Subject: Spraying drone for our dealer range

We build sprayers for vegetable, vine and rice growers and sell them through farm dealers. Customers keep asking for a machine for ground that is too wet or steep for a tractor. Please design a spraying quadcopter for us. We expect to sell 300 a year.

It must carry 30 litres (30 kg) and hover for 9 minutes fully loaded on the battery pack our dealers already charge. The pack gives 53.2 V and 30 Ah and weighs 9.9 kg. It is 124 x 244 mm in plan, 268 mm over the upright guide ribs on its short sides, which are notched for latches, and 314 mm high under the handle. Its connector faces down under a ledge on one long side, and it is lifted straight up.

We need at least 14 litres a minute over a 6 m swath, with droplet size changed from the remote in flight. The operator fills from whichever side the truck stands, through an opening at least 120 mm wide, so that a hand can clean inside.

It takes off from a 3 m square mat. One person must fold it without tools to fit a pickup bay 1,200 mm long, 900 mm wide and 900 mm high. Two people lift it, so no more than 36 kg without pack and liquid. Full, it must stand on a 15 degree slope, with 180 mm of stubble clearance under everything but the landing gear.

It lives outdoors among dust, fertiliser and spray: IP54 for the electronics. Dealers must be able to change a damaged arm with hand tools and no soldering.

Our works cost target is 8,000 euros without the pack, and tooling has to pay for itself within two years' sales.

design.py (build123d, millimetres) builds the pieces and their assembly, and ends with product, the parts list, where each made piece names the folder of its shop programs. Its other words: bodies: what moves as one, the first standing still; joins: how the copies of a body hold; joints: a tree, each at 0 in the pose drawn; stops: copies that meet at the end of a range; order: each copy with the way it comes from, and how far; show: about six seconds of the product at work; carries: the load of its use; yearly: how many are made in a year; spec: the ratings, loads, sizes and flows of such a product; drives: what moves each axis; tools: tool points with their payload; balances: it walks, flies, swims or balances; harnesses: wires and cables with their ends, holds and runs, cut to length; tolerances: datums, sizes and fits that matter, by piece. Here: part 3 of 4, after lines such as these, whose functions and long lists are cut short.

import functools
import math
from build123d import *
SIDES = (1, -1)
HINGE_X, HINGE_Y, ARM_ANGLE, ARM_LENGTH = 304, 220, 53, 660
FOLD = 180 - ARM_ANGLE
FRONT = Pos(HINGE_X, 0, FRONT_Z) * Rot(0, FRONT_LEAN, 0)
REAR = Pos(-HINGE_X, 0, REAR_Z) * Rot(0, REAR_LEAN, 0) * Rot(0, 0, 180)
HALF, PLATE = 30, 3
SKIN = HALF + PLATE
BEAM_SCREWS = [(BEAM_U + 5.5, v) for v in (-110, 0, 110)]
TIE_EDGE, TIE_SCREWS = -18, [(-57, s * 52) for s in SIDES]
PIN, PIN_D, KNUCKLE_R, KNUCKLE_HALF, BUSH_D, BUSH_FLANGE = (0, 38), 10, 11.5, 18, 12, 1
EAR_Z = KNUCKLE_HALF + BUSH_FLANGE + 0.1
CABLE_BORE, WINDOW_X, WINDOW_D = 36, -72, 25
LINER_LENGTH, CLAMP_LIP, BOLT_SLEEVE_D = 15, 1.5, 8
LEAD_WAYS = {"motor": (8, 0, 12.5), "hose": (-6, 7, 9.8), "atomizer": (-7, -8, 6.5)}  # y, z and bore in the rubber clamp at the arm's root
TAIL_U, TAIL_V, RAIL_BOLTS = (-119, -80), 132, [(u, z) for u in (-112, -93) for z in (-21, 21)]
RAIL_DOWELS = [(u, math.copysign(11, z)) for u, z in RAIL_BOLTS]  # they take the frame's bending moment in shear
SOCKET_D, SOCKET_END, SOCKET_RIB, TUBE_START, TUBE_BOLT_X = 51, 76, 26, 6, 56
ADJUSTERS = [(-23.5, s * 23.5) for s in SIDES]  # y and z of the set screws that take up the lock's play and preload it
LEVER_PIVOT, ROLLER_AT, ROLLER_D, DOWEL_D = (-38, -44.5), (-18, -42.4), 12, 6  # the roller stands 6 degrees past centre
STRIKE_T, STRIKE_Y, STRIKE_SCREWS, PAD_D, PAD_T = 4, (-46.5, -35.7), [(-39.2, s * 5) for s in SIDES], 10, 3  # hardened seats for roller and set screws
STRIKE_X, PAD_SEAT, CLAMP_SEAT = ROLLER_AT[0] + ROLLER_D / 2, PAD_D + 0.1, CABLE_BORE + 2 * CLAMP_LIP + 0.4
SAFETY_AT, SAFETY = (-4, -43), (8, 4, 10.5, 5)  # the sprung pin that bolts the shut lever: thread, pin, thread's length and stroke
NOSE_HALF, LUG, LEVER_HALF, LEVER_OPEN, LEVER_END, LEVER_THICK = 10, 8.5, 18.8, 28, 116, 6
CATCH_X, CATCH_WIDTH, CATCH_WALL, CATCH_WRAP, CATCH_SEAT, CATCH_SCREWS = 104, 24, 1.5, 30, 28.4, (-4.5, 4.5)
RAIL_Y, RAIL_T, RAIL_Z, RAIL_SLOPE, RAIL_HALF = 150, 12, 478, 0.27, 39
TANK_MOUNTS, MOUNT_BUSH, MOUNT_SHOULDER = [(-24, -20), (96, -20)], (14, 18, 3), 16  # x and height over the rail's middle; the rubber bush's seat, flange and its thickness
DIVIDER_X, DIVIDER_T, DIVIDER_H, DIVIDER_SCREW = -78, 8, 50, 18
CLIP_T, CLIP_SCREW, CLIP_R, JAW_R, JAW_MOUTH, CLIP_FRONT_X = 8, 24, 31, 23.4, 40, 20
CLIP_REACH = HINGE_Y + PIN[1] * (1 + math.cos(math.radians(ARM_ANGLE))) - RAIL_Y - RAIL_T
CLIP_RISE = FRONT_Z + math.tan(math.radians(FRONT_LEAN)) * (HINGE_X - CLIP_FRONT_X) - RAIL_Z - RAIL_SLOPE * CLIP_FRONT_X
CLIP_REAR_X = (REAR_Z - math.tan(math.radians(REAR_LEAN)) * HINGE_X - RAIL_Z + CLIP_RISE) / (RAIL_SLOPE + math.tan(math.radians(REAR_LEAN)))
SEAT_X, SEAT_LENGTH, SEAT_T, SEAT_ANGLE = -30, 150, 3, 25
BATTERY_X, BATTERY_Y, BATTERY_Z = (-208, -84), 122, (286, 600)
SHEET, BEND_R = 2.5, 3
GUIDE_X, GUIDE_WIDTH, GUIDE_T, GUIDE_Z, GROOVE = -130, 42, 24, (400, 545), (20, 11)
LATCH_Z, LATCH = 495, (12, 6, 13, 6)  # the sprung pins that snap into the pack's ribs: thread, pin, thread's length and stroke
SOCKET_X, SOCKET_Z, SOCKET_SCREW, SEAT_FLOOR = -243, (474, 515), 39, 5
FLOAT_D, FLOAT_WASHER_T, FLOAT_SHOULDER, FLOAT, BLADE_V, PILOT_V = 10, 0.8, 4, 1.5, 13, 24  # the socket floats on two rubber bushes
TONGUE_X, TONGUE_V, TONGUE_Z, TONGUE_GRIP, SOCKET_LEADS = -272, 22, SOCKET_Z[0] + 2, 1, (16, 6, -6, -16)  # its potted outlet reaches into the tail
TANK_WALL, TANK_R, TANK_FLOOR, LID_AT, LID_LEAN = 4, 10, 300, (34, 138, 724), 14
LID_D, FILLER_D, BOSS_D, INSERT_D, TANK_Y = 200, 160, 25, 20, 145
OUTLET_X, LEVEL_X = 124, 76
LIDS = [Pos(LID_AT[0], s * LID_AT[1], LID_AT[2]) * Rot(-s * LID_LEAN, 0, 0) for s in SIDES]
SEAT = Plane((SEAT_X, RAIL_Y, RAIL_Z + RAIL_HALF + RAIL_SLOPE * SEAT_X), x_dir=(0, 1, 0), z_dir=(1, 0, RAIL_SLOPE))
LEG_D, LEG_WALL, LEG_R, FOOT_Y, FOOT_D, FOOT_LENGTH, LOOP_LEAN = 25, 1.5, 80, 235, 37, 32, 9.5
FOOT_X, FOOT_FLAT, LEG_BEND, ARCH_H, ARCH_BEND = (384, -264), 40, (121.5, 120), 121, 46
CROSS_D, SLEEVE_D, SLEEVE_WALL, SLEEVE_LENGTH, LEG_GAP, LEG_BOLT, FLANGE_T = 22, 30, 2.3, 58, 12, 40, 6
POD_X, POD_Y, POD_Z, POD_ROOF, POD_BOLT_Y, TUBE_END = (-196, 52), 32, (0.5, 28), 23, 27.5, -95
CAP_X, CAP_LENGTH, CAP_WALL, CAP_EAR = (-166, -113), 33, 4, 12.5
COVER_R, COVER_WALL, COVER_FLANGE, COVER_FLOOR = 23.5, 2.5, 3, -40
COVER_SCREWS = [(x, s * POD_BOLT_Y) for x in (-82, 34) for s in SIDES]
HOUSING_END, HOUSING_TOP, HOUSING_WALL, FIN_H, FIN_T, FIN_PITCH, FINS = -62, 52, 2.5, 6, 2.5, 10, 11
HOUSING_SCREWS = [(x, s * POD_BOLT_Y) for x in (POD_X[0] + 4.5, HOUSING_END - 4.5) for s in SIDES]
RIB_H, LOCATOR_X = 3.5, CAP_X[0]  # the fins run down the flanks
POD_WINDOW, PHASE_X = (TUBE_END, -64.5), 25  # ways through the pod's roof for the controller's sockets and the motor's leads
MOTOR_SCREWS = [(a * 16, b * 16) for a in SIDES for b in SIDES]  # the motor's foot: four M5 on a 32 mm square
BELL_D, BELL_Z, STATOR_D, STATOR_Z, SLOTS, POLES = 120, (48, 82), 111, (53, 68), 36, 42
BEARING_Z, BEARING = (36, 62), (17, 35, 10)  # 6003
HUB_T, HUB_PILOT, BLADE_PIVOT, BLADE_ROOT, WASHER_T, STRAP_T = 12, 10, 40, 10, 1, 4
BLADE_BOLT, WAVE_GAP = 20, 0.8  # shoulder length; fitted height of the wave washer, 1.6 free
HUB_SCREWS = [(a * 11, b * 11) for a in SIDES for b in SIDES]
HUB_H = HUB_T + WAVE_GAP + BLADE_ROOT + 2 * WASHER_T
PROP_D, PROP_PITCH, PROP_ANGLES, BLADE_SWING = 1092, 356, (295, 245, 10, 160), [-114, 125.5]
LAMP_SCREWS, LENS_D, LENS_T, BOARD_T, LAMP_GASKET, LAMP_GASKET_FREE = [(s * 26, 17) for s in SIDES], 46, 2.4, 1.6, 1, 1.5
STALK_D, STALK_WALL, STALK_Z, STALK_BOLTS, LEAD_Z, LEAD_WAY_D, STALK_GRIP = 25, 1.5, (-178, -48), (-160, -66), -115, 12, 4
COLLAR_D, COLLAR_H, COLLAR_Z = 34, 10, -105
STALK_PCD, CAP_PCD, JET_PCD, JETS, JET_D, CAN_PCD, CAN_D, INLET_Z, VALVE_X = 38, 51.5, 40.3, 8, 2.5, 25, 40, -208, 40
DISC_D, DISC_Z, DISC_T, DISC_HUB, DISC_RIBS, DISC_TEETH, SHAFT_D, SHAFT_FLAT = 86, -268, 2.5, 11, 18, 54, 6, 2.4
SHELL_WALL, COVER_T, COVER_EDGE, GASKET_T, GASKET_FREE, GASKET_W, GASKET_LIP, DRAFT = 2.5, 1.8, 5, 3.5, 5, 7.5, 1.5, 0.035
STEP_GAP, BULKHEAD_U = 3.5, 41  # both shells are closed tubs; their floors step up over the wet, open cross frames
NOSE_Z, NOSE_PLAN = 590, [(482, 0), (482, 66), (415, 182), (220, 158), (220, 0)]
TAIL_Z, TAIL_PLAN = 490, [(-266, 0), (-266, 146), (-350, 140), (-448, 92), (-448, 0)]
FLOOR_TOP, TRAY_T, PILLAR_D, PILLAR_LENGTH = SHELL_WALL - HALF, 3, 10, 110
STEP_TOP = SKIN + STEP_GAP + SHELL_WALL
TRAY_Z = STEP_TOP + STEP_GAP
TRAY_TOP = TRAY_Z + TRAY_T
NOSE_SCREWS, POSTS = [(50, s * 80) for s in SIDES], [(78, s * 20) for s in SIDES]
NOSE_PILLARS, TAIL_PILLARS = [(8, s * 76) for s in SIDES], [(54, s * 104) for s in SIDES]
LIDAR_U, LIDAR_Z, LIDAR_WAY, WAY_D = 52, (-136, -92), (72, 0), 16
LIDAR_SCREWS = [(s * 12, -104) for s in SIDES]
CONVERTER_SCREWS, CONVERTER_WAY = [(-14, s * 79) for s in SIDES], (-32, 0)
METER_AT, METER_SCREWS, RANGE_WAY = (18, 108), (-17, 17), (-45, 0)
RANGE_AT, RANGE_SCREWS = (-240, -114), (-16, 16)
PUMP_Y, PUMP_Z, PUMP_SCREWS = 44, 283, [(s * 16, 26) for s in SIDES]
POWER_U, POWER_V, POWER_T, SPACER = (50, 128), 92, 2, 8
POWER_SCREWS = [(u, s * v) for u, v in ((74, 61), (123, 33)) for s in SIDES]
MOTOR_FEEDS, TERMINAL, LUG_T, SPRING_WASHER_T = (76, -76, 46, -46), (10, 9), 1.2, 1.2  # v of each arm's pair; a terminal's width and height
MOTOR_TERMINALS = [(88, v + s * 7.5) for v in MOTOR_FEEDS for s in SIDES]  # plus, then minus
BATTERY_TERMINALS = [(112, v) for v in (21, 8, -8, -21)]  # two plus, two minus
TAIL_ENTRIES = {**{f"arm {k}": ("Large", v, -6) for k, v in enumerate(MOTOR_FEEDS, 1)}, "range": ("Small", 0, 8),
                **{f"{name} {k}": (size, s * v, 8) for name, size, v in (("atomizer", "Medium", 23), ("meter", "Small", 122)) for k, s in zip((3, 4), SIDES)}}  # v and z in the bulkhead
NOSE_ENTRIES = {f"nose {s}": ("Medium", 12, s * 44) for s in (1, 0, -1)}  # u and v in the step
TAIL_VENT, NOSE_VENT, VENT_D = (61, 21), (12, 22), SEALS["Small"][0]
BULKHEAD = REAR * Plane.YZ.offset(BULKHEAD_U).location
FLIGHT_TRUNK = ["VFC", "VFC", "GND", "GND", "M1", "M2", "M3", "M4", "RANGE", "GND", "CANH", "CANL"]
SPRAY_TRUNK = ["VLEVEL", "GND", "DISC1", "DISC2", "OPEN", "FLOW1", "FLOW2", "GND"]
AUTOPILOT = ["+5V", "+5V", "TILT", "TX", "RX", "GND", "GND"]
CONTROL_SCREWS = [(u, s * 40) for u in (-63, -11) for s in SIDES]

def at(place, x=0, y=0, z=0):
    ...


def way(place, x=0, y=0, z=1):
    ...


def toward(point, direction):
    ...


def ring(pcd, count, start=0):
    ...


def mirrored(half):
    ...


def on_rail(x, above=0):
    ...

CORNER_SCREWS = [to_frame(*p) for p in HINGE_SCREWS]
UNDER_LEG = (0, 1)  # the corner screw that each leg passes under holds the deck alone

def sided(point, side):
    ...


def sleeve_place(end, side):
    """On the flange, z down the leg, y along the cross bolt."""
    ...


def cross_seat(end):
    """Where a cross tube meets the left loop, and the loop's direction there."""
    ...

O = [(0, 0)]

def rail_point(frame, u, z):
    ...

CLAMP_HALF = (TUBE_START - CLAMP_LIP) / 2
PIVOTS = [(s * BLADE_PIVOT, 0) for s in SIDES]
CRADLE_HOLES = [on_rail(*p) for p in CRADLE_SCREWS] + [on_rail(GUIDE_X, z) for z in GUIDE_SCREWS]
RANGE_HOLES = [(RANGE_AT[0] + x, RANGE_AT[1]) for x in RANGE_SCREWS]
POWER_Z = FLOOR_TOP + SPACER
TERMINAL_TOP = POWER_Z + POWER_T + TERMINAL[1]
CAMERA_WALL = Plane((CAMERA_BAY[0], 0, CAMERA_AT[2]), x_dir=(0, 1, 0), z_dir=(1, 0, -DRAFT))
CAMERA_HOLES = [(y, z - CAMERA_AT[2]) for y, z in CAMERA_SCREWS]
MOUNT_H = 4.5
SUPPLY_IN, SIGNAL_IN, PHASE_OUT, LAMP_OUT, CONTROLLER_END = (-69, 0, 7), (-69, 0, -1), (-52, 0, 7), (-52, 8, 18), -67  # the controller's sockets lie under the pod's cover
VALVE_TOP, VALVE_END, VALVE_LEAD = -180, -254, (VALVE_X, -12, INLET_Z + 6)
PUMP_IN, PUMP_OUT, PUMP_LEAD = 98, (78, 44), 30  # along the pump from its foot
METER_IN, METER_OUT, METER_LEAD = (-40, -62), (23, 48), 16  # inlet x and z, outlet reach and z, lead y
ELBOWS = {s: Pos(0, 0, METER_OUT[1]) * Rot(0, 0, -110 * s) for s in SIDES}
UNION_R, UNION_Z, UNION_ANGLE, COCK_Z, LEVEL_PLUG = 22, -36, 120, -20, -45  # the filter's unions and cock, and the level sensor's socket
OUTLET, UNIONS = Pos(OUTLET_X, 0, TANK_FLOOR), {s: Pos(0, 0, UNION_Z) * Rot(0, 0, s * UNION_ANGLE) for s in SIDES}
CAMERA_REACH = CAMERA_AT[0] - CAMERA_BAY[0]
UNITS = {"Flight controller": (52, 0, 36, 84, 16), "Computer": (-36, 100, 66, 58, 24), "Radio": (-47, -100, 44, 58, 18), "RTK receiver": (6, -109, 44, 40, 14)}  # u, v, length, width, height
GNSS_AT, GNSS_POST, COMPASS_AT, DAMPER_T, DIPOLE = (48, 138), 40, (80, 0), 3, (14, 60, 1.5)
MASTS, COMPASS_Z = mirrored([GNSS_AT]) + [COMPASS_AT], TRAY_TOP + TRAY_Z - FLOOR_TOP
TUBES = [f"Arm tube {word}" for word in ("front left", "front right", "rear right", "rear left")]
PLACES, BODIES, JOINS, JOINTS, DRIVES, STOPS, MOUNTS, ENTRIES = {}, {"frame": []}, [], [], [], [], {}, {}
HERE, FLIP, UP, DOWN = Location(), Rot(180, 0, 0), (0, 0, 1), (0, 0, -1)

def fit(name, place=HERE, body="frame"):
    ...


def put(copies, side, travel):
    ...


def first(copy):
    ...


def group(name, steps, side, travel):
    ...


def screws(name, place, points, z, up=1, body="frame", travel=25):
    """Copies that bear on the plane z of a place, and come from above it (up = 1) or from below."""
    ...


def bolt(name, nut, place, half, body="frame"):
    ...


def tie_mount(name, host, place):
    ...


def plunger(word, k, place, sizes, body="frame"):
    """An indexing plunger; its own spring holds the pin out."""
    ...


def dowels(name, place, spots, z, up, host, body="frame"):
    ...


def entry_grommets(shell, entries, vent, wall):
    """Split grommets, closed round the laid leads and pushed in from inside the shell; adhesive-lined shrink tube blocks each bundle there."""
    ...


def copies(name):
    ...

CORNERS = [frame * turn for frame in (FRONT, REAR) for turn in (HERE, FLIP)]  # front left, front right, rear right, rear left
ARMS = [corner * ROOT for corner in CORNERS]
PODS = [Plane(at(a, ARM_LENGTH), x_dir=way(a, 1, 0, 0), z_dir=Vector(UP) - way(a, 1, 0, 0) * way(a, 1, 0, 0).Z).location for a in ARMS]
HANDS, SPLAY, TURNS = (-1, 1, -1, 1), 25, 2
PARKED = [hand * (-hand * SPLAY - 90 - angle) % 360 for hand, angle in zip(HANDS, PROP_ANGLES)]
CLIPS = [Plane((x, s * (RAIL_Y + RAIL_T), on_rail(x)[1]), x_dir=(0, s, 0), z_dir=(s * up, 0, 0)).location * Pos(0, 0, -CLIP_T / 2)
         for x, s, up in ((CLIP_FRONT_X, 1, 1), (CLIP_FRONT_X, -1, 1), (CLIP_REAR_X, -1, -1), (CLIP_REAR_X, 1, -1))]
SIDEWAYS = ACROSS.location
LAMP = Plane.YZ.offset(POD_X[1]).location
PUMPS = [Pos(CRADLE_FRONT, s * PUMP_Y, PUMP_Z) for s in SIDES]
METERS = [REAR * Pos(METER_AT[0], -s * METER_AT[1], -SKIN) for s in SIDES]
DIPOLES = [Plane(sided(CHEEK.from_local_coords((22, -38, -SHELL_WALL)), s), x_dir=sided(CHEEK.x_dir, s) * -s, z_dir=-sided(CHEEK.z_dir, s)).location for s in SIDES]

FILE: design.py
def fixed_half(k):
    root, hinge = ARMS[k - 1], fit("Fixed hinge", ARMS[k - 1])
    butt = root * Plane.YZ.location
    steps = first(hinge) + put(fit("Strike plate", butt * Pos(0, 0, STRIKE_X)), way(root, 0, -1, 0), 20) + screws("Strike screw, thread lock", butt, STRIKE_SCREWS, 0)
    steps += put([fit("Butt pad", butt * Pos(*p) * FLIP) for p in ADJUSTERS], way(butt), 15)
    JOINS.extend([pad, hinge, "glue"] for pad in steps[-1]["put"])  # retaining compound
    liner = fit("Bore liner", butt * Pos(0, 0, -0.5) * FLIP)
    JOINS.append([liner, hinge, "press"])
    steps += put(liner, way(butt), 25) + screws("Window grommet", root * SIDEWAYS, [(WINDOW_X, 0)], -15, -1, travel=16)
    return group(f"fixed half {k}", steps, way(root, z=SIDES[(k - 1) % 2]), 70)


def cross_frame(end):
    frame = (FRONT, REAR)[end]
    steps = first(fit(("Front deck", "Rear deck")[end], frame * Pos(0, 0, -SKIN)))
    steps += fixed_half(2 * end + 1) + fixed_half(2 * end + 2) + put(fit("Cross beam", frame), way(frame), 70)
    steps += screws("Corner screw, thread lock", frame, mirrored([CORNER_SCREWS[UNDER_LEG[end]]]), -SKIN, -1) + screws("Beam screw, thread lock", frame, BEAM_SCREWS, -SKIN, -1)
    steps += screws("Grommet", frame, [(CONVERTER_WAY, RANGE_WAY)[end]], -SKIN)
    if frame is FRONT:
        steps += put(fit("Converter", frame * Pos(0, 0, -SKIN)), -way(frame), 20) + screws("Shell screw, nylon patch", frame, CONVERTER_SCREWS, -SKIN - 3, -1)
        for s in SIDES:
            steps += tie_mount(f"deck {s}", "Front deck-1", frame * Pos(-36, s * 96, -HALF) * Rot(0, 0, -90 * s))
    steps += screws("Tie plate", frame, O, HALF)
    return steps + screws("Corner screw, thread lock", frame, mirrored(CORNER_SCREWS), SKIN) + screws("Beam screw, thread lock", frame, BEAM_SCREWS, SKIN)


def side_rail(s):
    rail = fit("Side rail", SIDEWAYS * Pos(0, 0, -s * (RAIL_Y + RAIL_T / 2) - RAIL_T / 2))
    steps = first(rail)
    for k in (0, 3) if s > 0 else (1, 2):
        bracket = fit("Clip bracket", CLIPS[k])
        steps += put(bracket, (0, s, 0), 20) + screws("Clip screw, thread lock", CLIPS[k] * Plane.YZ.location, [(z * CLIP_SCREW, CLIP_T / 2) for z in SIDES], -RAIL_T, -1)
        for turn in (HERE, FLIP):
            steps += screws("Clip jaw", CLIPS[k] * Pos(CLIP_REACH, CLIP_RISE, CLIP_T / 2) * turn, O, 0, travel=15)
            JOINS.append([steps[-1]["put"][0], bracket, "glue"])
    for name, x in (("rear", GUIDE_X), ("front", 171)):
        steps += tie_mount(f"rail {name} {s}", rail, Plane((x, s * (RAIL_Y + RAIL_T), on_rail(x)[1]), x_dir=(1, 0, RAIL_SLOPE), z_dir=(0, s, 0)).location)
    steps += screws("Tank bush", SIDEWAYS, [on_rail(*p) for p in TANK_MOUNTS], -s * (RAIL_Y + RAIL_T), -s)
    seat = fit("Tank seat", SEAT.location * (HERE if s > 0 else Pos(-2 * RAIL_Y, 0, SEAT_LENGTH) * Rot(0, 180, 0)))
    JOINS.extend([[seat, rail, "glue"], ["Tank-1", seat, "rests"]])
    return group(f"rail {SIDES.index(s) + 1}", steps + put(seat, SEAT.y_dir, 15), (0, s, 0), 40) + rail_screws(FRONT, s)


def rail_screws(frame, s):
    return screws("Rail screw, thread lock", SIDEWAYS, [rail_point(frame, *p) for p in RAIL_BOLTS], -s * (RAIL_Y + RAIL_T), -s)


def centre_frame():
    steps = cross_frame(0) + side_rail(1) + side_rail(-1) + group("rear frame", cross_frame(1), way(REAR, 1, 0, 0), 70)
    steps += put(fit("Divider", Pos(DIVIDER_X, 0, on_rail(DIVIDER_X)[1])), UP, 100)
    for s in SIDES:
        steps += rail_screws(REAR, s) + screws("Clip screw, thread lock", SIDEWAYS, [on_rail(DIVIDER_X, z * DIVIDER_SCREW) for z in SIDES], -s * (RAIL_Y + RAIL_T), -s)
        steps += dowels("Rail dowel", SIDEWAYS, [rail_point(frame, *p) for frame in (FRONT, REAR) for p in RAIL_DOWELS], -s * (RAIL_Y - RAIL_T), -s, f"Side rail-{SIDES.index(s) + 1}")
    return steps


def battery_bay():
    cradle = first(fit("Battery cradle"))
    for k, (place, word) in enumerate(zip(PUMPS, ("Left", "Right")), 1):
        pair = [fit(f"{word} pump", place), fit("Pump impeller", place, f"impeller {k}")]
        cradle += put(pair, (1, 0, 0), 30) + screws("Plate screw, thread lock", place * Plane.YZ.location, PUMP_SCREWS, -SHEET, -1)
        JOINTS.append({"name": f"pump {k}", "type": "hinge", "on": "frame", "moves": f"impeller {k}", "at": at(place, 60), "axis": (1, 0, 0)})
        DRIVES.append({"joint": f"pump {k}", "by": pair, "rated": 0.07, "peak": 0.15, "speed": 54000})
    cradle += put(fit("Height lidar", Pos(*RANGE_AT, BATTERY_Z[0] - SHEET)), DOWN, 20)
    steps = group("cradle", cradle + screws("Sensor screw, nylon patch", HERE, RANGE_HOLES, BATTERY_Z[0]), DOWN, 150)
    for s in SIDES:
        wall = -s * (RAIL_Y - SHEET)
        guide = fit("Battery guide", Plane((GUIDE_X, -wall, GUIDE_Z[0]), x_dir=(s, 0, 0), z_dir=(0, -s, 0)).location)
        steps += screws("Cradle screw, thread lock", SIDEWAYS, CRADLE_HOLES[:2], wall, s) + put(guide, (0, -s, 0), 30) + screws("Guide screw, thread lock", SIDEWAYS, CRADLE_HOLES[2:], wall + 7 * s, s, travel=50)
        steps += tie_mount(f"cradle {s}", "Battery cradle-1", Plane((GUIDE_X, s * RAIL_Y, BATTERY_Z[0] + 24), x_dir=(-1, 0, 0), z_dir=(0, s, 0)).location)
        steps += plunger("Battery latch", SIDES.index(s) + 1, toward((GUIDE_X, -wall, LATCH_Z), (0, s, 0)), LATCH)
    return steps


def battery():
    JOINTS.append({"name": "battery", "type": "slide", "on": "frame", "moves": "battery", "at": (GUIDE_X, 0, GUIDE_Z[0]), "axis": UP, "range": [0, 200], "comes_out": True,
                   "holds_by": ["Battery latch pin-1", "Battery-1"], "after": {"battery latch 1": LATCH[3], "battery latch 2": LATCH[3]}})
    return [{**put(fit("Battery", HERE, "battery"), UP, 480)[0], "aside": {f"Battery latch pin-{k}": (0, s * LATCH[3], 0) for k, s in enumerate(SIDES, 1)}}]


def landing_gear():
    loops = [fit("Left landing loop"), fit("Right landing loop")]
    tubes = [fit("Cross tube", Pos(sided(cross_seat(end)[0], 0)) * Rot(0, 0, 180 * end)) for end in (0, 1)]
    steps = first(loops[0]) + put(tubes, (0, -1, 0), 30) + put(loops[1], (0, -1, 0), 30)
    JOINS.extend([tube, loop, "weld"] for tube in tubes for loop in loops)  # TIG fillets
    bolts = []
    for k, corner in enumerate(CORNERS):
        end, side, word = k // 2, (1, -1, -1, 1)[k], ("Front", "Rear")[k // 2]
        frame, place = (FRONT, REAR)[end], sleeve_place(end, side)
        flange, sleeve = fit(f"{word} leg flange", corner * Pos(0, 0, -SIDES[k % 2] * (SKIN + FLANGE_T / 2))), fit(f"{word} leg sleeve", place)
        JOINS.append([sleeve, flange, "weld"])  # TIG fillet
        steps += group(f"leg socket {k + 1}", first(flange) + put(sleeve, way(place), 20), -way(place), 70) + bolt("Sleeve bolt", "Lock nut M5", place * Pos(0, 0, LEG_BOLT) * SIDEWAYS, SLEEVE_D / 2)
        foot = Pos(FOOT_X[end], side * FOOT_Y, FOOT_D / 2) * Rot(-90 * side, 0, 0)
        steps += screws("Foot half", foot, O, 0) + screws("Foot half", foot, O, 0, -1) + bolt("Foot bolt", "Lock nut M4", foot, FOOT_D / 2 - 3)
        bolts += screws("Leg screw, thread lock", frame, [(u, SIDES[k % 2] * v) for i, (u, v) in enumerate(CORNER_SCREWS) if i != UNDER_LEG[end]], -SKIN - FLANGE_T, -1)
    return group("landing gear", steps, DOWN, 300) + bolts


def power_unit(k):
    pod, arm, rotor = PODS[k - 1], f"arm {k}", f"rotor {k}"
    steps = first(fit("Motor pod", pod, arm)) + dowels("Pod dowel", pod, [(LOCATOR_X, 0)], POD_Z[1] - 8, 1, f"Motor pod-{k}", arm)
    motor = [fit(name, pod, arm) for name in ("Motor base", "Motor stator", "Motor winding")] + [fit("Motor bearing", pod * Pos(0, 0, z), arm) for z in BEARING_Z]
    steps += put(motor + [fit(name, pod * Rot(0, 0, PROP_ANGLES[k - 1]), rotor) for name in ("Motor bell", "Motor magnets")], way(pod), 30) + screws("Motor screw, thread lock", pod, MOTOR_SCREWS, POD_ROOF, -1, arm, 40)
    housing, controller = fit("Controller housing", pod, arm), fit("Speed controller", pod, arm)
    JOINS.append([controller, housing, "glue"])  # heat-conducting potting compound
    steps += [{"group": f"controller {k}", "steps": first(housing) + put(controller, -way(pod), 30)}, {"put": [f"@controller {k}"], "path": [way(pod, -14.5, 0, 0), way(pod, z=70)]}]
    steps += screws("Housing screw, thread lock", pod, HOUSING_SCREWS, HOUSING_TOP, 1, arm, 40)
    for name, spots, z in (("Lamp gasket", O, 0), ("Lamp spacer washer", LAMP_SCREWS, 0), ("Lamp board", O, LAMP_GASKET), ("Lamp lens", O, LAMP_GASKET + BOARD_T)):
        steps += screws(name, pod * LAMP, spots, z, 1, arm)
    JOINS.append([f"Lamp lens-{k}", f"Lamp board-{k}", "glue"])  # neutral silicone all round
    JOINTS.append({"name": rotor, "type": "hinge", "on": arm, "moves": rotor, "at": at(pod, z=STATOR_Z[0]), "axis": way(pod, z=HANDS[k - 1])})
    DRIVES.append({"joint": rotor, "by": [f"Motor stator-{k}", f"Motor magnets-{k}"], "rated": 8, "peak": 16, "speed": 19800})
    return steps + screws("Lamp screw, nylon patch", pod * LAMP, LAMP_SCREWS, LAMP_GASKET + BOARD_T + LENS_T, 1, arm)


def stowed(k):
    return {f"blade fold {k}a": -90 * HANDS[k - 1], f"blade fold {k}b": 90 * HANDS[k - 1], f"safety latch {k}": SAFETY[3]}

def tucked(k):
    swings = ((92, -93), (89, -96))[k > 2][::-HANDS[k - 1]]
    return {f"blade fold {k}a": swings[0], f"blade fold {k}b": swings[1], f"rotor {k}": 360 * TURNS + PARKED[k - 1] + SPLAY}


def clamp_place(k):
    """x toward the hinge pin, y up."""
    return ARMS[k - 1] * Plane.YZ.offset(TUBE_START - CLAMP_HALF).location * Rot(0, 180 * ((k - 1) % 2), 0)


def folding_arm(k):
    root, pod, arm, lever, up = ARMS[k - 1], PODS[k - 1], f"arm {k}", f"lever {k}", SIDES[(k - 1) % 2]
    parked = {f"rotor {k}": PARKED[k - 1]} if PARKED[k - 1] else {}
    JOINTS.append({"name": f"fold {k}", "type": "hinge", "on": "frame", "moves": arm, "at": at(root, *PIN), "axis": way(root), "range": [0, FOLD], "after": {**parked, **stowed(k), f"lock {k}": LEVER_OPEN},
                   "holds_by": [f"Lock roller-{k}", f"Strike plate-{k}"]})  # spread; folded, it is held by the clip's rubber jaw, which gives 2.5 mm a side
    # The load keeps the lever past centre, the safety pin bolts it there, and the catch over the tube keeps it from rattling.
    JOINTS.append({"name": f"lock {k}", "type": "hinge", "on": arm, "moves": lever, "at": at(root, *LEVER_PIVOT), "axis": -way(root), "range": [0, LEVER_OPEN],
                   "after": {f"safety latch {k}": SAFETY[3]}, "holds_by": [f"Safety latch pin-{k}", f"Lock lever-{k}"]})
    hinge, tube = fit("Moving hinge", root, arm), fit(TUBES[k - 1], root, arm)
    STOPS.extend([{"joint": f"fold {k}", "at": 0, "between": [hinge, f"Fixed hinge-{k}"]}, *({"joint": f"lock {k}", "at": angle, "between": [f"Lock lever-{k}", hinge]} for angle in (0, LEVER_OPEN))])
    steps = first(hinge)
    for s in SIDES:
        bush = fit("Hinge bush", root * Pos(*PIN, s * EAR_Z) * (HERE if s > 0 else FLIP), arm)
        steps.append({"put": [bush], "path": [way(root, z=-12 * s), way(root, 0, 30, 0)]})
        JOINS.append([bush, hinge, "press"])
    steps += screws("Lock adjuster, thread lock", root * Plane.YZ.location, ADJUSTERS, 12, 1, arm, 80)
    JOINS.append([tube, hinge, "glue"])  # epoxy
    steps += put(tube, way(root, 1, 0, 0), 80) + put(fit("Bolt sleeve", root * Pos(TUBE_BOLT_X, 0, -20), arm), way(root, 1, 0, 0), 520)
    steps += bolt("Tube bolt", "Lock nut M5", root * Pos(TUBE_BOLT_X, 0) * (HERE if up > 0 else FLIP), SOCKET_RIB, arm)
    steps += put(fit("Lead clamp", clamp_place(k), arm), way(root, -1, 0, 0), 15)
    JOINS.append([f"Lead clamp-{k}", hinge, "snap"])
    steps += group(f"power unit {k}", power_unit(k), way(pod), 40) + put([fit("Clamp cap", pod * Pos(x, 0), arm) for x in CAP_X], -way(pod), 30)
    steps += screws("Clamp screw, thread lock", pod, [(x, s * POD_BOLT_Y) for x in CAP_X for s in SIDES], -CAP_EAR, -1, arm)
    JOINS.extend([f"Clamp cap-{n}", tube, "clamp"] for n in (2 * k - 1, 2 * k))
    steps = group(arm, steps, way(root, 1, 0, 0), 70) + screws("Hinge pin", root, [PIN], up * (HALF + 0.1), up, travel=80) + screws("Hinge nut", root, [PIN], -up * (HALF + 0.1), -up, travel=16)
    handle, axle = fit("Lock lever", root, lever), fit("Roller axle", root * Pos(*ROLLER_AT, -17.5), lever)
    catch = fit("Lever catch", root * Plane.YZ.offset(CATCH_X).location * Rot(0, 0, -90), lever)
    lock = first(handle) + put(fit("Lock roller", root * Pos(*ROLLER_AT), lever), way(root, 0, -1, 0), 25) + put(axle, way(root), 45) + put(catch, way(root, 0, 1, 0), 15)
    lock += screws("Catch screw, thread lock", root * SIDEWAYS, [(CATCH_X + x, 0) for x in CATCH_SCREWS], CATCH_SEAT, -1, lever, 50)
    steps += group(lever, lock, way(root, 0, -1, 0), 45)
    JOINS.append([axle, handle, "press"])
    for s in SIDES:
        steps += screws("Lever pivot", root, [LEVER_PIVOT], s * (HALF - 18), s, arm, 19)
        JOINS.append([steps[-1]["put"][0], hinge, "press"])
    return steps + plunger("Safety latch", k, root * Pos(*SAFETY_AT, up * HALF) * (HERE if up > 0 else FLIP), SAFETY, arm)


def atomizer(k):
    pod, arm, n = PODS[k - 1], f"arm {k}", k - 2
    disc, up = f"disc {n}", way(pod)
    pair = [fit("Atomizer motor", pod, arm), fit("Atomizer rotor", pod, disc)]
    steps = first(fit("Cooling jacket", pod, arm)) + put(pair, up, 100) + screws("Atomizer screw, thread lock", pod, ring(CAN_PCD, 2, 90), -252, -1, arm)
    steps += screws("Jacket seal", pod, O, -194, 1, arm) + put(fit("Drip valve", pod, arm), way(pod, 1, 0, 0), 20)  # the valve is screwed in with thread sealant
    steps += put(fit("Atomizer cap", pod, arm), up, 20) + screws("Jacket screw, thread lock", pod, ring(CAP_PCD, 4, 45), -179, 1, arm)
    steps += put(fit("Spray disc", pod * Pos(0, 0, DISC_Z), disc), -up, 20) + screws("Disc washer", pod, O, DISC_Z, -1, disc) + screws("Atomizer screw, thread lock", pod, O, DISC_Z - 0.8, -1, disc)
    for name, z in zip(("Stalk", "Stalk flange"), STALK_BOLTS):
        if name == "Stalk flange":
            steps += screws("Stalk collar", pod, O, COLLAR_Z, 1, arm, 70)
            JOINS.append([f"Stalk collar-{n}", f"Stalk-{n}", "glue"])
        steps += put(fit(name, pod, arm), up, 40) + bolt("Stalk bolt", "Lock nut M4", pod * Pos(0, 0, z) * SIDEWAYS, 15, arm)
    JOINS.append([f"Jacket seal-{n}", f"Cooling jacket-{n}", "press"])
    JOINTS.append({"name": disc, "type": "hinge", "on": arm, "moves": disc, "at": at(pod, z=-240), "axis": up})
    DRIVES.append({"joint": disc, "by": pair, "rated": 0.3, "peak": 0.45, "speed": 96000})
    return steps + screws("Stalk grommet", pod * Plane.YZ.location, [(0, LEAD_Z)], STALK_D / 2 - STALK_GRIP, 1, arm)


def pod_cover(k):
    pod, arm = PODS[k - 1], f"arm {k}"
    cover = fit("Pod cover", pod, arm)
    if k > 2:
        hung = first(cover) + group(f"atomizer {k - 2}", atomizer(k), -way(pod), 20) + screws("Stalk screw, thread lock", pod, ring(STALK_PCD, 4, 45), COVER_FLOOR + COVER_WALL, 1, arm, 50)
    steps = group(f"pod cover {k}", hung, -way(pod), 40) if k > 2 else put(cover, -way(pod), 40)
    for s in SIDES:
        row = [fit("Pod cover screw, thread lock", pod * Pos(x, y, POD_Z[0] - COVER_FLANGE) * FLIP, arm) for x, y in COVER_SCREWS if s * y > 0]
        steps.append({"put": row, "path": [way(pod, z=-25), way(pod, 0, s * 40, 0)]})
    return steps


def propeller(k):
    hub, rotor = PODS[k - 1] * Pos(0, 0, BELL_Z[1]) * Rot(0, 0, PROP_ANGLES[k - 1]), f"rotor {k}"
    steps = screws("Propeller hub", hub, O, 0, 1, rotor)
    for letter, turn in (("a", 0), ("b", 180)):
        pivot, body = hub * Rot(0, 0, turn) * Pos(BLADE_PIVOT, 0, HUB_T + WAVE_GAP), f"blade {k}{letter}"
        steps += screws("Blade wave washer", pivot, O, -WAVE_GAP, 1, rotor)
        steps += screws("Blade washer", pivot, O, 0, 1, rotor) + screws("Propeller blade " + ("CCW" if HANDS[k - 1] > 0 else "CW"), pivot, O, WASHER_T + BLADE_ROOT / 2, 1, body)
        steps += screws("Blade washer", pivot, O, WASHER_T + BLADE_ROOT, 1, rotor)
        JOINTS.append({"name": f"blade fold {k}{letter}", "type": "hinge", "on": rotor, "moves": body, "at": at(pivot, z=WASHER_T + BLADE_ROOT / 2), "axis": way(pivot, z=HANDS[k - 1]), "range": BLADE_SWING,
                       "holds_by": [steps[-1]["put"][0], steps[-2]["put"][0]]})
    top = HUB_H + STRAP_T
    return steps + screws("Hub strap", hub, O, HUB_H, 1, rotor) + screws("Hub screw, thread lock", hub, HUB_SCREWS, top, 1, rotor, 40) + screws("Blade bolt, thread lock", hub, PIVOTS, top, 1, rotor, 40)


def tail():
    shell = first(fit("Tail shell")) + screws("Socket gasket", Plane((TAIL_PLAN[0][0], 0, TAIL_Z), x_dir=(0, 1, 0), z_dir=(1, 0, -DRAFT)).location, O, 0)
    JOINS.append(["Socket gasket-1", "Tail shell-1", "glue"])
    steps = screws("Post screw, nylon patch", REAR, TAIL_PILLARS, -SKIN, -1)  # they stand as studs, and locate the shell
    for place, word, s in zip(METERS, ("Left", "Right"), SIDES):
        steps += put(fit(f"{word} flow meter", place), -way(REAR), 70) + screws("Plate screw, thread lock", place, [(x, 0) for x in METER_SCREWS], PLATE)
        steps += tie_mount(f"tail {s}", "Rear deck-1", REAR * Pos(-12, -s * 80, -HALF) * Rot(0, 0, 180 + s * 35))
    steps += group("tail shell", shell + entry_grommets("Tail shell-1", TAIL_ENTRIES, TAIL_VENT, BULKHEAD), way(REAR), 80)
    steps += screws("Cover pillar", REAR, TAIL_PILLARS, FLOOR_TOP, travel=90)
    steps += put(fit("Socket seat"), UP, 30) + screws("Seat screw, thread lock", REAR, TIE_SCREWS, SKIN + SEAT_FLOOR) + put(fit("Battery socket"), UP, 40)
    for name, z in (("Socket bush", 0), ("Socket washer", FLOAT_SHOULDER - FLOAT_WASHER_T), ("Socket screw, nylon patch", FLOAT_SHOULDER)):
        steps += screws(name, HERE, [(SOCKET_X, s * SOCKET_SCREW) for s in SIDES], SOCKET_Z[0] + z)
    terminals = MOTOR_TERMINALS + BATTERY_TERMINALS
    board = first(fit("Distribution board", REAR * Pos(0, 0, POWER_Z))) + screws("Power terminal", REAR, terminals, POWER_Z + POWER_T)
    JOINS.extend([terminal, "Distribution board-1", "solder"] for terminal in board[-1]["put"])
    steps += screws("Board spacer", REAR, POWER_SCREWS, FLOOR_TOP) + group("distribution board", board, way(REAR), 80) + screws("Board screw, nylon patch", REAR, POWER_SCREWS, POWER_Z + POWER_T)
    return steps + screws("Terminal screw", REAR, terminals, TERMINAL_TOP + LUG_T + SPRING_WASHER_T)


def nose():
    shell, wall = first(fit("Nose shell")), CAMERA_WALL.location
    pair = [fit("Camera mount", wall), fit("Camera head", wall * Pos(0, 0, CAMERA_REACH), "camera")]
    JOINTS.append({"name": "camera tilt", "type": "hinge", "on": "frame", "moves": "camera", "at": at(wall, z=CAMERA_REACH), "axis": (0, 1, 0), "range": [-45, 135]})
    DRIVES.append({"joint": "camera tilt", "by": pair, "rated": 0.1, "peak": 0.2, "speed": 120})
    shell += entry_grommets("Nose shell-1", NOSE_ENTRIES, NOSE_VENT, FRONT * Pos(0, 0, SKIN + STEP_GAP))
    for place in DIPOLES:
        shell += screws("Radio antenna", place, O, 0)
        JOINS.append([shell[-1]["put"][0], "Nose shell-1", "glue"])
    steps = screws("Step spacer", FRONT, TIE_SCREWS, SKIN)
    JOINS.extend([spacer, "Tie plate-1", "glue"] for spacer in steps[0]["put"])
    steps += group("nose shell", shell + put(pair, way(wall), 90) + screws("Sensor screw, nylon patch", wall, CAMERA_HOLES, -SHELL_WALL, -1), UP, 100) + screws("Shell screw, nylon patch", FRONT, NOSE_SCREWS, FLOOR_TOP)
    steps += put(fit("Lidar bracket", FRONT), -way(FRONT), 30) + screws("Tray post", FRONT, POSTS, FLOOR_TOP, travel=110) + screws("Post screw, nylon patch", FRONT, POSTS, -SKIN - SHEET, -1)
    steps += screws("Lidar grommet", FRONT, [LIDAR_WAY], FLOOR_TOP, -1)
    steps += put(fit("Obstacle lidar", FRONT), way(FRONT, 1, 0, 0), 30) + screws("Plate screw, thread lock", FRONT * Plane.YZ.location, LIDAR_SCREWS, LIDAR_U - SHEET, -1)
    tray = fit("Avionics tray", FRONT * Pos(0, 0, TRAY_Z))
    posts = screws("Cover pillar", FRONT, NOSE_PILLARS, TRAY_TOP) + screws("Antenna post", FRONT, MASTS[:2], TRAY_TOP) + screws("Tray post", FRONT, [COMPASS_AT], TRAY_TOP)
    steps += screws("Step spacer", FRONT, TIE_SCREWS, STEP_TOP) + group("tray", first(tray) + posts + screws("Unit screw, nylon patch", FRONT, NOSE_PILLARS + MASTS, TRAY_Z, -1), UP, 50)
    steps += screws("Tray screw, nylon patch", FRONT, TIE_SCREWS, TRAY_TOP) + screws("Unit screw, nylon patch", FRONT, POSTS, TRAY_TOP) + screws("Board spacer", FRONT, CONTROL_SCREWS, TRAY_TOP)
    steps += screws("Spray control board", FRONT, O, TRAY_TOP + SPACER) + screws("Board screw, nylon patch", FRONT, CONTROL_SCREWS, TRAY_TOP + SPACER + BOARD_T)
    taped = [("Damper pad", UNITS["Flight controller"][:2])] + [(name, unit[:2]) for name, unit in UNITS.items()]
    for name, p in taped:
        damped = name == "Flight controller"
        steps += screws(name, FRONT, [p], TRAY_TOP + DAMPER_T * damped, travel=50)
        JOINS.append([steps[-1]["put"][0], "Damper pad-1" if damped else tray, "glue"])  # acrylic foam tape
    return steps + screws("Satellite antenna", FRONT, MASTS[:2], TRAY_TOP + GNSS_POST) + screws("Compass", FRONT, [COMPASS_AT], COMPASS_Z)


def covers():
    steps = []
    for word, cover, z, frame, pillars, foot in (("Nose", "Nose hood", NOSE_Z, FRONT, NOSE_PILLARS, TRAY_TOP), ("Tail", "Tail cover", TAIL_Z, REAR, TAIL_PILLARS, FLOOR_TOP)):
        steps += screws(f"{word} gasket", HERE, O, z, travel=100) + put(fit(cover), UP, 100)
        crown = foot + PILLAR_LENGTH + COVER_T
        steps += screws("Sealing washer", frame, pillars, crown) + screws("Unit screw, nylon patch", frame, pillars, crown + 1.75)
        JOINS.append([f"{word} gasket-1", f"{word} shell-1", "glue"])
    return steps


def tank():
    mounts = [on_rail(*p) for p in TANK_MOUNTS]
    steps = put([fit("Tank boss", Pos(x, 0, TANK_FLOOR)) for x in (OUTLET_X, LEVEL_X)], DOWN, 15)
    for lid, s in zip(LIDS, SIDES):
        steps += screws("Lid ring", lid, O, 0) + screws("Tank insert", SIDEWAYS, mounts, s * TANK_Y, s)
    JOINS.extend([boss, "Tank-1", "weld"] for step in steps for boss in step["put"])  # spin welds: no screw passes the wall
    pair = [fit("Outlet filter", OUTLET), fit("Outlet cock", OUTLET, "cock")]
    JOINTS.append({"name": "outlet cock", "type": "hinge", "on": "frame", "moves": "cock", "at": at(OUTLET, z=COCK_Z), "axis": (1, 0, 0), "range": [0, 90], "holds_by": pair})
    steps += put(pair, DOWN, 20) + put(fit("Level sensor", Pos(LEVEL_X, 0, TANK_FLOOR)), DOWN, 30)
    steps = group("tank", first(fit("Tank")) + steps, UP, 420)
    for lid, s in zip(LIDS, SIDES):
        steps += screws("Tank screw, nylon patch", SIDEWAYS, mounts, s * (RAIL_Y + RAIL_T + MOUNT_BUSH[2]), s, travel=35) + screws("Filler strainer", lid, O, 0, travel=70) + screws("Tank lid", lid, O, 0)
    return steps


ORDER = centre_frame() + battery_bay() + landing_gear()
for number in (1, 2, 3, 4):
    ORDER += folding_arm(number)
ORDER += tail() + nose()
for number in (1, 2, 3, 4):
    ORDER += pod_cover(number)
ORDER += tank() + covers()
for number in (1, 2, 3, 4):
    ORDER += propeller(number)
ORDER += battery()
# Supply rails and what hangs on them.
# 53.2 V, 170 A in hover: battery (its own fuse and switch stop every drive), socket, two 16 mm2 leads a pole, distribution board. Its data go by CAN to the flight controller.
#   Bolted lugs, 42 A each in hover and 120 A for seconds: the four speed controllers, whose throttles come on J1 to J4; each drives its motor and a 12 V lamp.
#   J7, J8, 15 A fuses: the atomizers' drivers, 11 A each at full power. J5, J6, 1 A fuse: the drip valves' coils.
#   J9, 7 A fuse: the spray control board, and from it the pumps' drivers (3 A fuses) and the converter.
# 12 V, 2.4 A from the converter: computer with obstacle lidar (3 A fuse), radio (1 A), camera with its tilt servo (1 A).
# 5 V, 0.8 A from the converter, 2 A fuse: the flight controller's first input alone; it feeds the RTK receiver and the compass inside the nose.
# 5 V, 1 A from U1 of the distribution board, with a fuse of its own on the battery: the flight controller's second input alone.
# 5 V, 0.32 A from U2 of the distribution board, with a fuse of its own: height lidar, flow meters and level sensor, each behind a resettable fuse.
HARNESSES = []
POWER, CONTROL = "Distribution board-1", "Spray control board-1"
COLOURS = {"GND": "black", "+5V": "red", "+12V": "yellow"}
X, Y = Vector(1, 0, 0), Vector(0, 1, 0)


def points(place, *spots, side=1):
    return [tuple(at(place, x, side * y, z)) for x, y, z in spots]


def socket(board, number, **more):
    return {"board": board, "ref": f"J{number}", "keyed": "label", **more}


def end(copy, by, place, spot, out, row=None, **more):
    return {"on": copy, "by": by, "at": at(place, *spot), "out": way(place, *out), **({"row": way(place, *row)} if row else {}), **more}


def tie(name, d):
    copy, place = MOUNTS[name]
    return {"tie": copy, "at": at(place, z=MOUNT_H + d / 2), "along": way(place, *X)}


def wires(a, b, nets, size="AWG26 PTFE", amps=0.3):
    return [[net, f"{a}.{k}", f"{b}.{k}", f"{size} {COLOURS.get(net, 'red' if net[0] == 'V' else 'white')}", amps if net in COLOURS or net[0] == "V" else 0.01] for k, net in enumerate(nets, 1) if net]


def harness(name, after, ends, runs, **more):
    HARNESSES.append({"name": name, "after": after, "ends": ends, "runs": runs, **more})


def lead(name, after, a, via, b, nets, size="AWG26 PTFE", amps=0.3, cover="sleeve", **more):
    harness(name, after, {"a": a, "b": b}, [{"via": ["a", *via, "b"], "cover": cover}], wires=wires("a", "b", nets, size, amps), **more)


def line(name, after, a, via, b, kind, d, **more):
    harness(name, after, {"a": a, "b": b}, [["a", *via, "b"]], cables=[{"kind": kind, "d": d, "from": "a", "to": "b"}], **more)


def braid(*via):
    return {"via": list(via), "cover": "braid"}


def sleeve(*via):
    """A split sleeve, so that one lead can be drawn out alone."""
    return {"via": list(via), "cover": "sleeve"}


def clamp(k, name):
    return {"by": f"Lead clamp-{k}", "at": at(clamp_place(k), *LEAD_WAYS[name][:2]), "along": way(ARMS[k - 1], *X)}


def to_clamp(k, name):
    y, z, _ = LEAD_WAYS[name]
    return points(ARMS[k - 1], (-40, y, z * SIDES[(k - 1) % 2]))


def through_arm(k, name):
    """From the clamp past the sleeved tube bolt, and along the tube."""
    y, z, d = LEAD_WAYS[name]
    return points(ARMS[k - 1], *[(x, math.copysign((BOLT_SLEEVE_D + d) / 2 + 1, y), z * SIDES[(k - 1) % 2]) for x in (TUBE_BOLT_X, 300, ARM_LENGTH - 200)])


def can_pair(a, b, high_a, high_b):
    return {"kind": "2x0.14 twisted pair", "d": 2.6, "from": a, "to": b, "cores": [[net, str(high_a + n), str(high_b + n), colour, 0.05] for n, (net, colour) in enumerate((("CANH", "yellow"), ("CANL", "green")))]}


def ethernet(name, after, a, via, b, supply=()):
    """Screened twisted pairs."""
    nets = [*supply[:1], "TD+", "TD-", "RD+", "RD-", *supply[1:]]
    cores = [[net, str(n), str(n), COLOURS.get(net, "white"), 0.7 if net in supply else 0.01] for n, net in enumerate(nets, 1)]
    harness(name, after, {"a": a, "b": b}, [["a", *via, "b"]], cables=[{"kind": f"{len(nets)}x0.08 screened twisted pair cable", "d": 4.2 if supply else 3.2, "from": "a", "to": "b", "cores": cores}])


def lug(n):
    return end(f"Power terminal-{n}", "ring M5", REAR, (*(MOTOR_TERMINALS + BATTERY_TERMINALS)[n - 1], TERMINAL_TOP), -X, UP)


def motor_ends(k):
    """The feed stays in the airframe: it unplugs at the pod, and the arm slides off it."""
    pod, controller = PODS[k - 1], f"Speed controller-{k}"
    return {"plus": lug(2 * k - 1), "minus": lug(2 * k), "throttle": socket(POWER, k),
            "signal": end(controller, "bullet", pod, SIGNAL_IN, -X, Y, pitch=5, keyed="signal is a pin, ground a socket"),
            "esc": end(controller, "bullet", pod, SUPPLY_IN, -X, Y, pitch=18, amps=100, mm2=10, keyed="plus is a pin, minus a socket")}


def motor_holds(k):
    return {"g": ENTRIES[f"arm {k}"], "c": clamp(k, "motor"), "y": {"at": at(PODS[k - 1], -135, 0, 6), "along": way(PODS[k - 1], *X)}}


def motor_runs(k):
    v = MOTOR_FEEDS[k - 1]
    return [["plus", 38, "g"], ["minus", 38, "g"], sleeve("throttle", 90, *points(REAR, (92, v, 14), (70, v, 10)), "g"),
            braid("c", 535, *through_arm(k, "motor"), "y"), ["y", 54, "esc"], ["y", 55, "signal"]]


def motor_wires(k):
    return [["VBAT", "plus.1", "esc.1", "8 mm2 silicone red", 42], ["GND", "minus.1", "esc.2", "8 mm2 silicone black", 42]] + wires("throttle", "signal", [f"M{k}", "GND"])


def pod_wiring(k):
    pod, controller = PODS[k - 1], f"Speed controller-{k}"
    harness(f"Phases {k}", f"@controller {k}", {"a": end(controller, "bullet", pod, PHASE_OUT, X, Y, pitch=8, amps=100, mm2=10), "b": end(f"Motor base-{k}", "lead", pod, (PHASE_X, 0, POD_ROOF), DOWN, Y, pitch=7)},
            [["a", 77, *points(pod, (0, 0, 1)), "b"]], wires=[[net, f"a.{n}", f"b.{n}", "AWG8 silicone black", 66] for n, net in enumerate("UVW", 1)])  # 6 mm gold bullets
    lead(f"Lamp lead {k}", f"Lamp gasket-{k}", end(controller, "lead", pod, LAMP_OUT, X, Y, pitch=2), [140, *points(pod, (-30, 22, 14), (5, 22, 10), (24, 17, 4), (33, 3, -2))],
         socket(f"Lamp board-{k}", 1), ["+12V", "GND"], amps=0.05, cover="twisted")


def side_harness(s):
    """Along one rail: the feed of the opposite front arm, whose bow across the frame is the slack for folding; a pump; the flight trunk, or the spray trunk with the nose's feed."""
    k, n, word = (2, 1, "Left") if s > 0 else (1, 2, "Right")
    rear, front, level = ARMS[4 - n], ARMS[n - 1], 12 * s - 3
    ends = {**motor_ends(k), "tail": socket(POWER, 10 if s > 0 else 14), "control": socket(CONTROL, 1 + n, after=CONTROL),
            "nose": {**on_unit("Flight controller", 12, 0, 23), "after": "Flight controller-1"} if s > 0 else socket(CONTROL, 5, after=CONTROL),
            "pump": end(f"{word} pump-1", "M8 3", PUMPS[n - 1], (PUMP_LEAD, s * 28, 0), Y * s, X)}
    holds = {**motor_holds(k), "t": tie(f"tail {s}", 13), "r1": tie(f"rail rear {s}", 13), "r2": tie(f"rail front {s}", 14), "f": tie(f"deck {s}", 14), "n": ENTRIES[f"nose {s}"]}
    runs = [*motor_runs(k), sleeve("tail", 120, *points(REAR, (112, 66, 18), (70, 70, 16), side=-s), "g"), sleeve("g", 59, "t"),
            sleeve("t", 240, *points(rear, (-84, -20, 0), (WINDOW_X, 24, 0), (-85, 50, 0)), "r1"),
            sleeve("r1", 315, *[(x, s * (RAIL_Y + RAIL_T + 9), on_rail(x)[1]) for x in (CLIP_REAR_X, CLIP_FRONT_X)], "r2"),
            sleeve("r2", 175, *points(front, (-85, 50, 0), (WINDOW_X, 24, 0), (-84, -10, 0)), "f"),
            braid("f", 462, *points(FRONT, (-28, 45, level), (22, -10, level), (-25, -60, level), (-56, -115, level / 2), side=s), *to_clamp(k, "motor"), "c"),
            sleeve("f", 108, *points(FRONT, (-22, 72, -12), (4, 52, 8), side=s), "n"),
            sleeve("n", 125, *points(FRONT, *([(16, 40, 85), (40, 27, 98)] if s > 0 else [(8, -36, 78), (-6, 0, 88)])), "nose"),
            sleeve("n", 95, *points(FRONT, (11, 48, 75), (0, 53, 94), side=s), "control"),
            sleeve("r2", 400, *points(HERE, (125, 174, 490), (60, 165, 425), (-20, 162, 385), (-48, 160, 320), side=s), "pump")]
    cores = motor_wires(k) + wires("control", "pump", [f"VPUMP{n}", f"PUMP{n}", "GND"], "AWG22 silicone", 1.7)
    if s > 0:
        cores += wires("tail", "nose", FLIGHT_TRUNK[:-2], amps=0.4)
    else:
        ends.update(feed=socket(POWER, 9), inlet=socket(CONTROL, 1, after=CONTROL), input=socket(CONTROL, 10, after=CONTROL),
                    level=end("Level sensor-1", "M8 4", HERE, (LEVEL_X, -8, TANK_FLOOR + LEVEL_PLUG), -Y, X, after="@tank"))
        runs += [sleeve("feed", 105, *points(REAR, (100, 78, 24), (68, 80, 16)), "g"), sleeve("n", 100, *points(FRONT, (10, -38, 75), (0, -30, 94)), "inlet"),
                 sleeve("n", 95, *points(FRONT, (8, -42, 70), (-12, -40, 86)), "input"), sleeve("r2", 402, (128, -176, 485), (90, -166, 390), (76, -150, 300), (76, -100, 256), "level")]
        cores += wires("tail", "nose", SPRAY_TRUNK, amps=0.02) + wires("feed", "inlet", ["VNOSE", "GND"], "AWG18 silicone", 4.2) + wires("input", "level", ["VLEVEL", "LEVEL", "GND"], amps=0.02)
    for item in (*ends.values(), holds["g"], holds["n"]):  # it is tied into the open frames, and led into the shells and plugged later
        item.setdefault("after", "Obstacle lidar-1")
    harness(f"{word} side", MOUNTS["tail -1"][0], ends, runs, holds=holds, wires=cores, cables=[can_pair("tail", "nose", 11, 11)] * (s > 0))


def rear_arm(k):
    s, n, pod, word = SIDES[k - 3], k - 2, PODS[k - 1], ("Right", "Left")[k - 3]
    slack = braid("g", 335, *points(REAR, (0, 44, -6), (-45, 44, -4), (-66, 75, -3), (-62, 120, -2), side=s), *to_clamp(k, "motor"), "c")
    harness(f"Rear arm {k}", "Obstacle lidar-1", motor_ends(k), [*motor_runs(k), slack], holds=motor_holds(k), wires=motor_wires(k))
    ends = {"a": socket(POWER, 6 + n, fitted_in_place=True), "b": end(f"Atomizer motor-{n}", "lead", pod, (0, 0, -184), UP, Y, pitch=3, after=f"@pod cover {k}"),
            "switch": socket(POWER, 4 + n, fitted_in_place=True), "coil": end(f"Drip valve-{n}", "M5 3", pod, VALVE_LEAD, UP, X, after=f"@pod cover {k}")}
    holds = {"g": ENTRIES[f"atomizer {k}"], "c": clamp(k, "atomizer"), "y": {"at": at(pod, -10, 9 * s, -18), "along": way(pod, *X)}}
    runs = [sleeve("a", 110, *points(REAR, (102, 42, 38), (75, 32, 22), side=s), "g"), sleeve("switch", 110, *points(REAR, (100, 56, 26), (72, 34, 16), side=s), "g"),
            sleeve("g", 385, *points(REAR, (0, 16, -8), (-50, 14, -23), (-70, 60, -24), (-60, 128, -22), side=s), *to_clamp(k, "atomizer"), "c"),
            sleeve("c", 670, *through_arm(k, "atomizer"), *points(pod, (-80, 11 * s, -9)), "y"),
            sleeve("y", 250, *points(pod, (28, 5, -36), (54, 9, -72), (42, 9, -104), (22, 1, LEAD_Z), (8, 0, LEAD_Z), (-4, 0, -130), (0, 0, -150), side=s), "b"),
            sleeve("y", 190, *points(pod, (26, 5 * s, -40), (28, -6, -90), (VALVE_X, -11, -150)), "coil")]
    harness(f"Atomizer lead {n}", "Obstacle lidar-1", ends, runs, holds=holds,
            wires=wires("a", "b", [f"VDISC{n}", f"DISC{n}", "GND"], "AWG16 silicone", 11) + wires("switch", "coil", ["VCOIL", "COIL"], amps=0.08))
    meter, pump, name = METERS[4 - k], PUMPS[4 - k], f"{word} flow meter-1"
    line(f"{word} arm hose", "Obstacle lidar-1", end(name, "fitting", meter * ELBOWS[s], (METER_OUT[0], 0, 0), X),
         [348, *points(REAR, (-2, 56, 20), (-36, 34, 22), (-67, 60, 22), (-62, 115, 18), side=s), *to_clamp(k, "hose"), "c",
          865, *through_arm(k, "hose"), *points(pod, (-100, 7, -10), (-64, 7, -12.5), (-15, 3, -14), (22, 3, -26), (VALVE_X, 0, -70), side=-s)],
         end(f"Drip valve-{n}", "fitting", pod, (VALVE_X, 0, VALVE_TOP), UP, after=f"@pod cover {k}"), "clear PU hose 10x7", 10, holds={"c": clamp(k, "hose")})
    line(f"{word} pressure hose", "Obstacle lidar-1", end(f"{word} pump-1", "fitting", pump, (PUMP_OUT[0], -s * PUMP_OUT[1], 0), Y * -s),
         [185, *points(HERE, (-12, 135, 296), (-60, 160, 306), side=-s), "t", 185, *points(HERE, (-200, 150, 320), (-250, 116, 333), side=-s)],
         end(name, "fitting", meter, (METER_IN[0], 0, METER_IN[1]), -X), "black PU hose 10x7", 10, holds={"t": tie(f"cradle {-s}", 10)})
    line(f"{word} suction hose", "@tank", end("Outlet filter-1", "fitting", OUTLET * UNIONS[-s], (UNION_R, 0, 0), X),
         [105, *points(HERE, (80, 44, 272), side=-s)], end(f"{word} pump-1", "fitting", pump, (PUMP_IN, 0, 0), X), "black PU hose 12x8", 12)
    lead(f"{word} meter lead", "Obstacle lidar-1", end(name, "lead", meter, (0, s * METER_LEAD, 8), UP, X, pitch=1.2), [50, "g", 100, *points(REAR, (70, 114, 10), (100, 90, 10), side=s)],
         socket(POWER, 10 + n), [f"VFLOW{n}", f"FLOW{n}", "GND"], amps=0.08, holds={"g": ENTRIES[f"meter {k}"]})


def on_unit(name, pins, u, v, by="JST GH"):
    """A socket in the top of a unit on the tray."""
    a, b, _, _, high = UNITS[name]
    return end(f"{name}-1", f"{by} {pins}".strip(), FRONT, (a + u, b + v, TRAY_TOP + high + DAMPER_T * (name == "Flight controller")), UP, X, keyed="label")


def battery_leads():
    z = (TONGUE_Z + TAIL_Z) / 2
    for n, v in enumerate(SOCKET_LEADS, 1):
        net, colour = ("VBAT", "red") if v > 0 else ("GND", "black")
        harness(f"Battery lead {n}", "Obstacle lidar-1", {"a": end("Battery socket-1", "lead", HERE, (TONGUE_X, -v, z), -X), "b": lug(len(MOTOR_TERMINALS) + n)},
                [["a", 145, *points(REAR, (35, v, 50)), "b"]], wires=[[net, "a.1", "b.1", f"16 mm2 silicone {colour}", 90]])
    harness("Battery data lead", "Obstacle lidar-1", {"a": end("Battery socket-1", "lead", HERE, (TONGUE_X, 0, z), -X, UP, pitch=1.2), "b": socket(POWER, 15)},
            [["a", 195, *points(REAR, (30, 0, 60), (105, 0, 30)), "b"]], wires=wires("a", "b", ["", "", "GND"], amps=0.01), cables=[can_pair("a", "b", 1, 1)])

def avionics():
    last, pilot, serial, wall = "Compass-1", "Flight controller", ["", "TX>RX", "RX>TX", "GND"], CAMERA_WALL.location
    lead("Height lidar lead", "Obstacle lidar-1", end("Height lidar-1", "lead", Pos(*RANGE_AT, BATTERY_Z[0]), (0, 13, -15), Y, X, pitch=1.2),
         [300, (-245, -60, 285), (-262, -5, 350), *points(REAR, (*RANGE_WAY, -30), (-25, 0, 2)), "g", 40], socket(POWER, 13), ["VRANGE", "RANGE", "", "GND"], amps=0.14, holds={"g": ENTRIES["range"]})
    lead("Converter lead", "Obstacle lidar-1", end("Converter-1", "lead", FRONT, (*CONVERTER_WAY, -SKIN - 3), UP, Y, pitch=2), [95, *points(FRONT, (-24, 0, 0), (0, 0, 18)), "n", 115, *points(FRONT, (8, -2, 80), (-14, -4, 98))],
         socket(CONTROL, 4, after=CONTROL), ["VNOSE", "V12", "V5", "GND", "GND"], "AWG20 silicone", 2.5, holds={"n": ENTRIES["nose 0"]})
    lead("Camera lead", "Obstacle lidar-1", end("Camera mount-1", "lead", wall, (-4, 0, 0), DOWN, X, pitch=1.2), [290, *points(FRONT, (66, -10, -6), (56, -58, 25), (48, -62, 70), (20, -45, 104), (-20, -24, 98))],
         socket(CONTROL, 9, after=CONTROL), ["VCAMERA", "TILT", "", "GND"])
    ethernet("Video lead", "Obstacle lidar-1", end("Camera mount-1", "lead", wall, (4, 0, 0), DOWN, X, pitch=1.2), [275, *points(FRONT, (62, 12, -4), (54, 58, 20), (50, 68, 70), (20, 92, 112))],
             {**on_unit("Computer", 4, 25, -3), "after": "Computer-1"})
    ethernet("Lidar lead", "Obstacle lidar-1", end("Obstacle lidar-1", "lead", FRONT, (*LIDAR_WAY, LIDAR_Z[1]), UP, Y, pitch=1.2), [340, *points(FRONT, (*LIDAR_WAY, -25), (64, 25, 8), (62, 76, 30), (54, 88, 75), (22, 106, 112))],
             {**on_unit("Computer", 6, 25, 12), "after": "Computer-1", "fitted_in_place": True}, ("+12V", "GND"))
    ethernet("Video link", last, on_unit("Computer", 4, -22, -23), [215, *points(FRONT, (-60, 45, 108), (-60, -55, 104))], on_unit("Radio", 4, -13, 12))
    lead("Autopilot lead", last, socket(CONTROL, 8), [150, *points(FRONT, (-15, 32, 104), (35, 31, 104))], on_unit(pilot, 7, 0, 30), AUTOPILOT, amps=0.4)
    lead("Computer supply", last, socket(CONTROL, 6), [60, *points(FRONT, (-45, 65, 90))], on_unit("Computer", 2, -8, -23, "JST PH"), ["+12V", "GND"], "AWG24 silicone", 1.5, "twisted")
    lead("Radio supply", last, socket(CONTROL, 7), [60, *points(FRONT, (-43, -67, 86))], on_unit("Radio", 2, 7, 20, "JST PH"), ["VRADIO", "GND"], "AWG24 silicone", 0.5, "twisted")
    lead("Computer link", last, on_unit(pilot, 4, -6, 37), [125, *points(FRONT, (36, 46, 100), (2, 64, 102))], on_unit("Computer", 4, 25, -20), serial)
    lead("Radio link", last, on_unit(pilot, 4, -8, -25), [150, *points(FRONT, (32, -42, 100), (-18, -78, 98))], on_unit("Radio", 4, 14, 0), serial)
    lead("Receiver link", last, on_unit(pilot, 6, 0, -36), [110, *points(FRONT, (44, -48, 88), (20, -86, 86))], on_unit("RTK receiver", 6, 2, 13), ["+5V", "TX>RX", "RX>TX", "", "", "GND"], amps=0.2)
    lead("Compass lead", last, end("Compass-1", "lead", FRONT, (COMPASS_AT[0], -12, COMPASS_Z + 4), -Y, X, pitch=1.2), [70], on_unit(pilot, 4, 8, -25), ["+5V", "SCL", "SDA", "GND"], amps=0.02)
    for n, s in enumerate(SIDES, 1):
        holds = {name: {"t": {"by": "tape", "on": "Avionics tray-1", "at": at(FRONT, u, 0, TRAY_TOP + 0.7), "along": way(FRONT, *-Y)}} if s > 0 else {} for name, u in (("satellite", 31.5), ("radio", 28.5))}
        via = [140, *points(FRONT, (40, 95, 70), (32, 50, 48)), "t", 135, *points(FRONT, (32, -55, 48), (28, -95, 64))] if s > 0 else [70, *points(FRONT, (38, -98, 80), (20, -102, 64))]
        line(f"Antenna lead {n}", last, end(f"Satellite antenna-{n}", "lead", FRONT, (GNSS_AT[0], s * (GNSS_AT[1] - 22), TRAY_TOP + GNSS_POST + 5), Y * -s), via,
             {**on_unit("RTK receiver", "", 23 - 6 * n, -10, "U.FL"), "exit": way(FRONT, *Y)}, "coax", 1.13, holds=holds["satellite"])
        via = [210, *points(FRONT, (78, 150, 60), (45, 105, 52), (28, 55, 48)), "t", 155, *points(FRONT, (26, -50, 49), (-8, -68, 56), (-24, -92, 68))] if s > 0 else [150, *points(FRONT, (70, -160, 64), (0, -138, 70))]
        line(f"Radio antenna lead {n}", last, end(f"Radio antenna-{n}", "lead", DIPOLES[n - 1], (0, 4, 3), Y), via,
             {**on_unit("Radio", "", 17, -10 - 6 * n, "U.FL"), "exit": way(FRONT, *Y * s)}, "coax", 1.13, holds=holds["radio"])


for number in (1, 2, 3, 4):
    pod_wiring(number)
for number, side in zip((3, 4), SIDES):
    side_harness(side)
    rear_arm(number)
battery_leads()
avionics()
if __name__ == "__main__":
    assembly = Compound(children=[
        *copies("Tie plate"),  # Tie plate
        *copies("Front deck"),  # Front deck
        *copies("Rear deck"),  # Rear deck
        *copies("Cross beam"),  # Cross beam
        *copies("Side rail"),  # Side rail
        *copies("Divider"),  # Divider
        *copies("Clip bracket"),  # Clip bracket
        *copies("Fixed hinge"),  # Fixed hinge
        *copies("Moving hinge"),  # Moving hinge
        *copies("Lock lever"),  # Lock lever
        *copies("Motor pod"),  # Motor pod
        *copies("Clamp cap"),  # Clamp cap
        *copies("Controller housing"),  # Controller housing
        *copies("Stalk flange"),  # Stalk flange
        *copies("Stalk"),  # Stalk
        *copies("Atomizer cap"),  # Atomizer cap
        *copies("Cooling jacket"),  # Cooling jacket
        *copies("Avionics tray"),  # Avionics tray
        *copies("Propeller hub"),  # Propeller hub
        *copies("Hub strap"),  # Hub strap
        *copies("Left landing loop"),  # Left landing loop
        *copies("Right landing loop"),  # Right landing loop
        *copies("Cross tube"),  # Cross tube
        *copies("Front leg sleeve"),  # Front leg sleeve
        *copies("Rear leg sleeve"),  # Rear leg sleeve
        *copies("Front leg flange"),  # Front leg flange
        *copies("Rear leg flange"),  # Rear leg flange
        *copies("Battery cradle"),  # Battery cradle
        *copies("Lidar bracket"),  # Lidar bracket
        *copies("Lock roller"),  # Lock roller
        *copies("Strike plate"),  # Strike plate
        *copies("Butt pad"),  # Butt pad
        *copies("Battery guide"),  # Battery guide
        *copies("Cover pillar"),  # Cover pillar
        *copies("Tray post"),  # Tray post
        *copies("Antenna post"),  # Antenna post
        *copies("Spray disc"),  # Spray disc
        *copies("Socket seat"),  # Socket seat
        *copies("Lever catch"),  # Lever catch
        *copies("Pod cover"),  # Pod cover
        *copies("Lamp lens"),  # Lamp lens
        *copies("Nose shell"),  # Nose shell
        *copies("Nose hood"),  # Nose hood
        *copies("Tail cover"),  # Tail cover
        *copies("Tail shell"),  # Tail shell
        *copies("Tank"),  # Tank
        *copies("Clip jaw"),  # Clip jaw
        *copies("Tank seat"),  # Tank seat
        *copies("Foot half"),  # Foot half
        *copies("Lead clamp"),  # Lead clamp
        *copies("Nose gasket"),  # Nose gasket
        *copies("Tail gasket"),  # Tail gasket
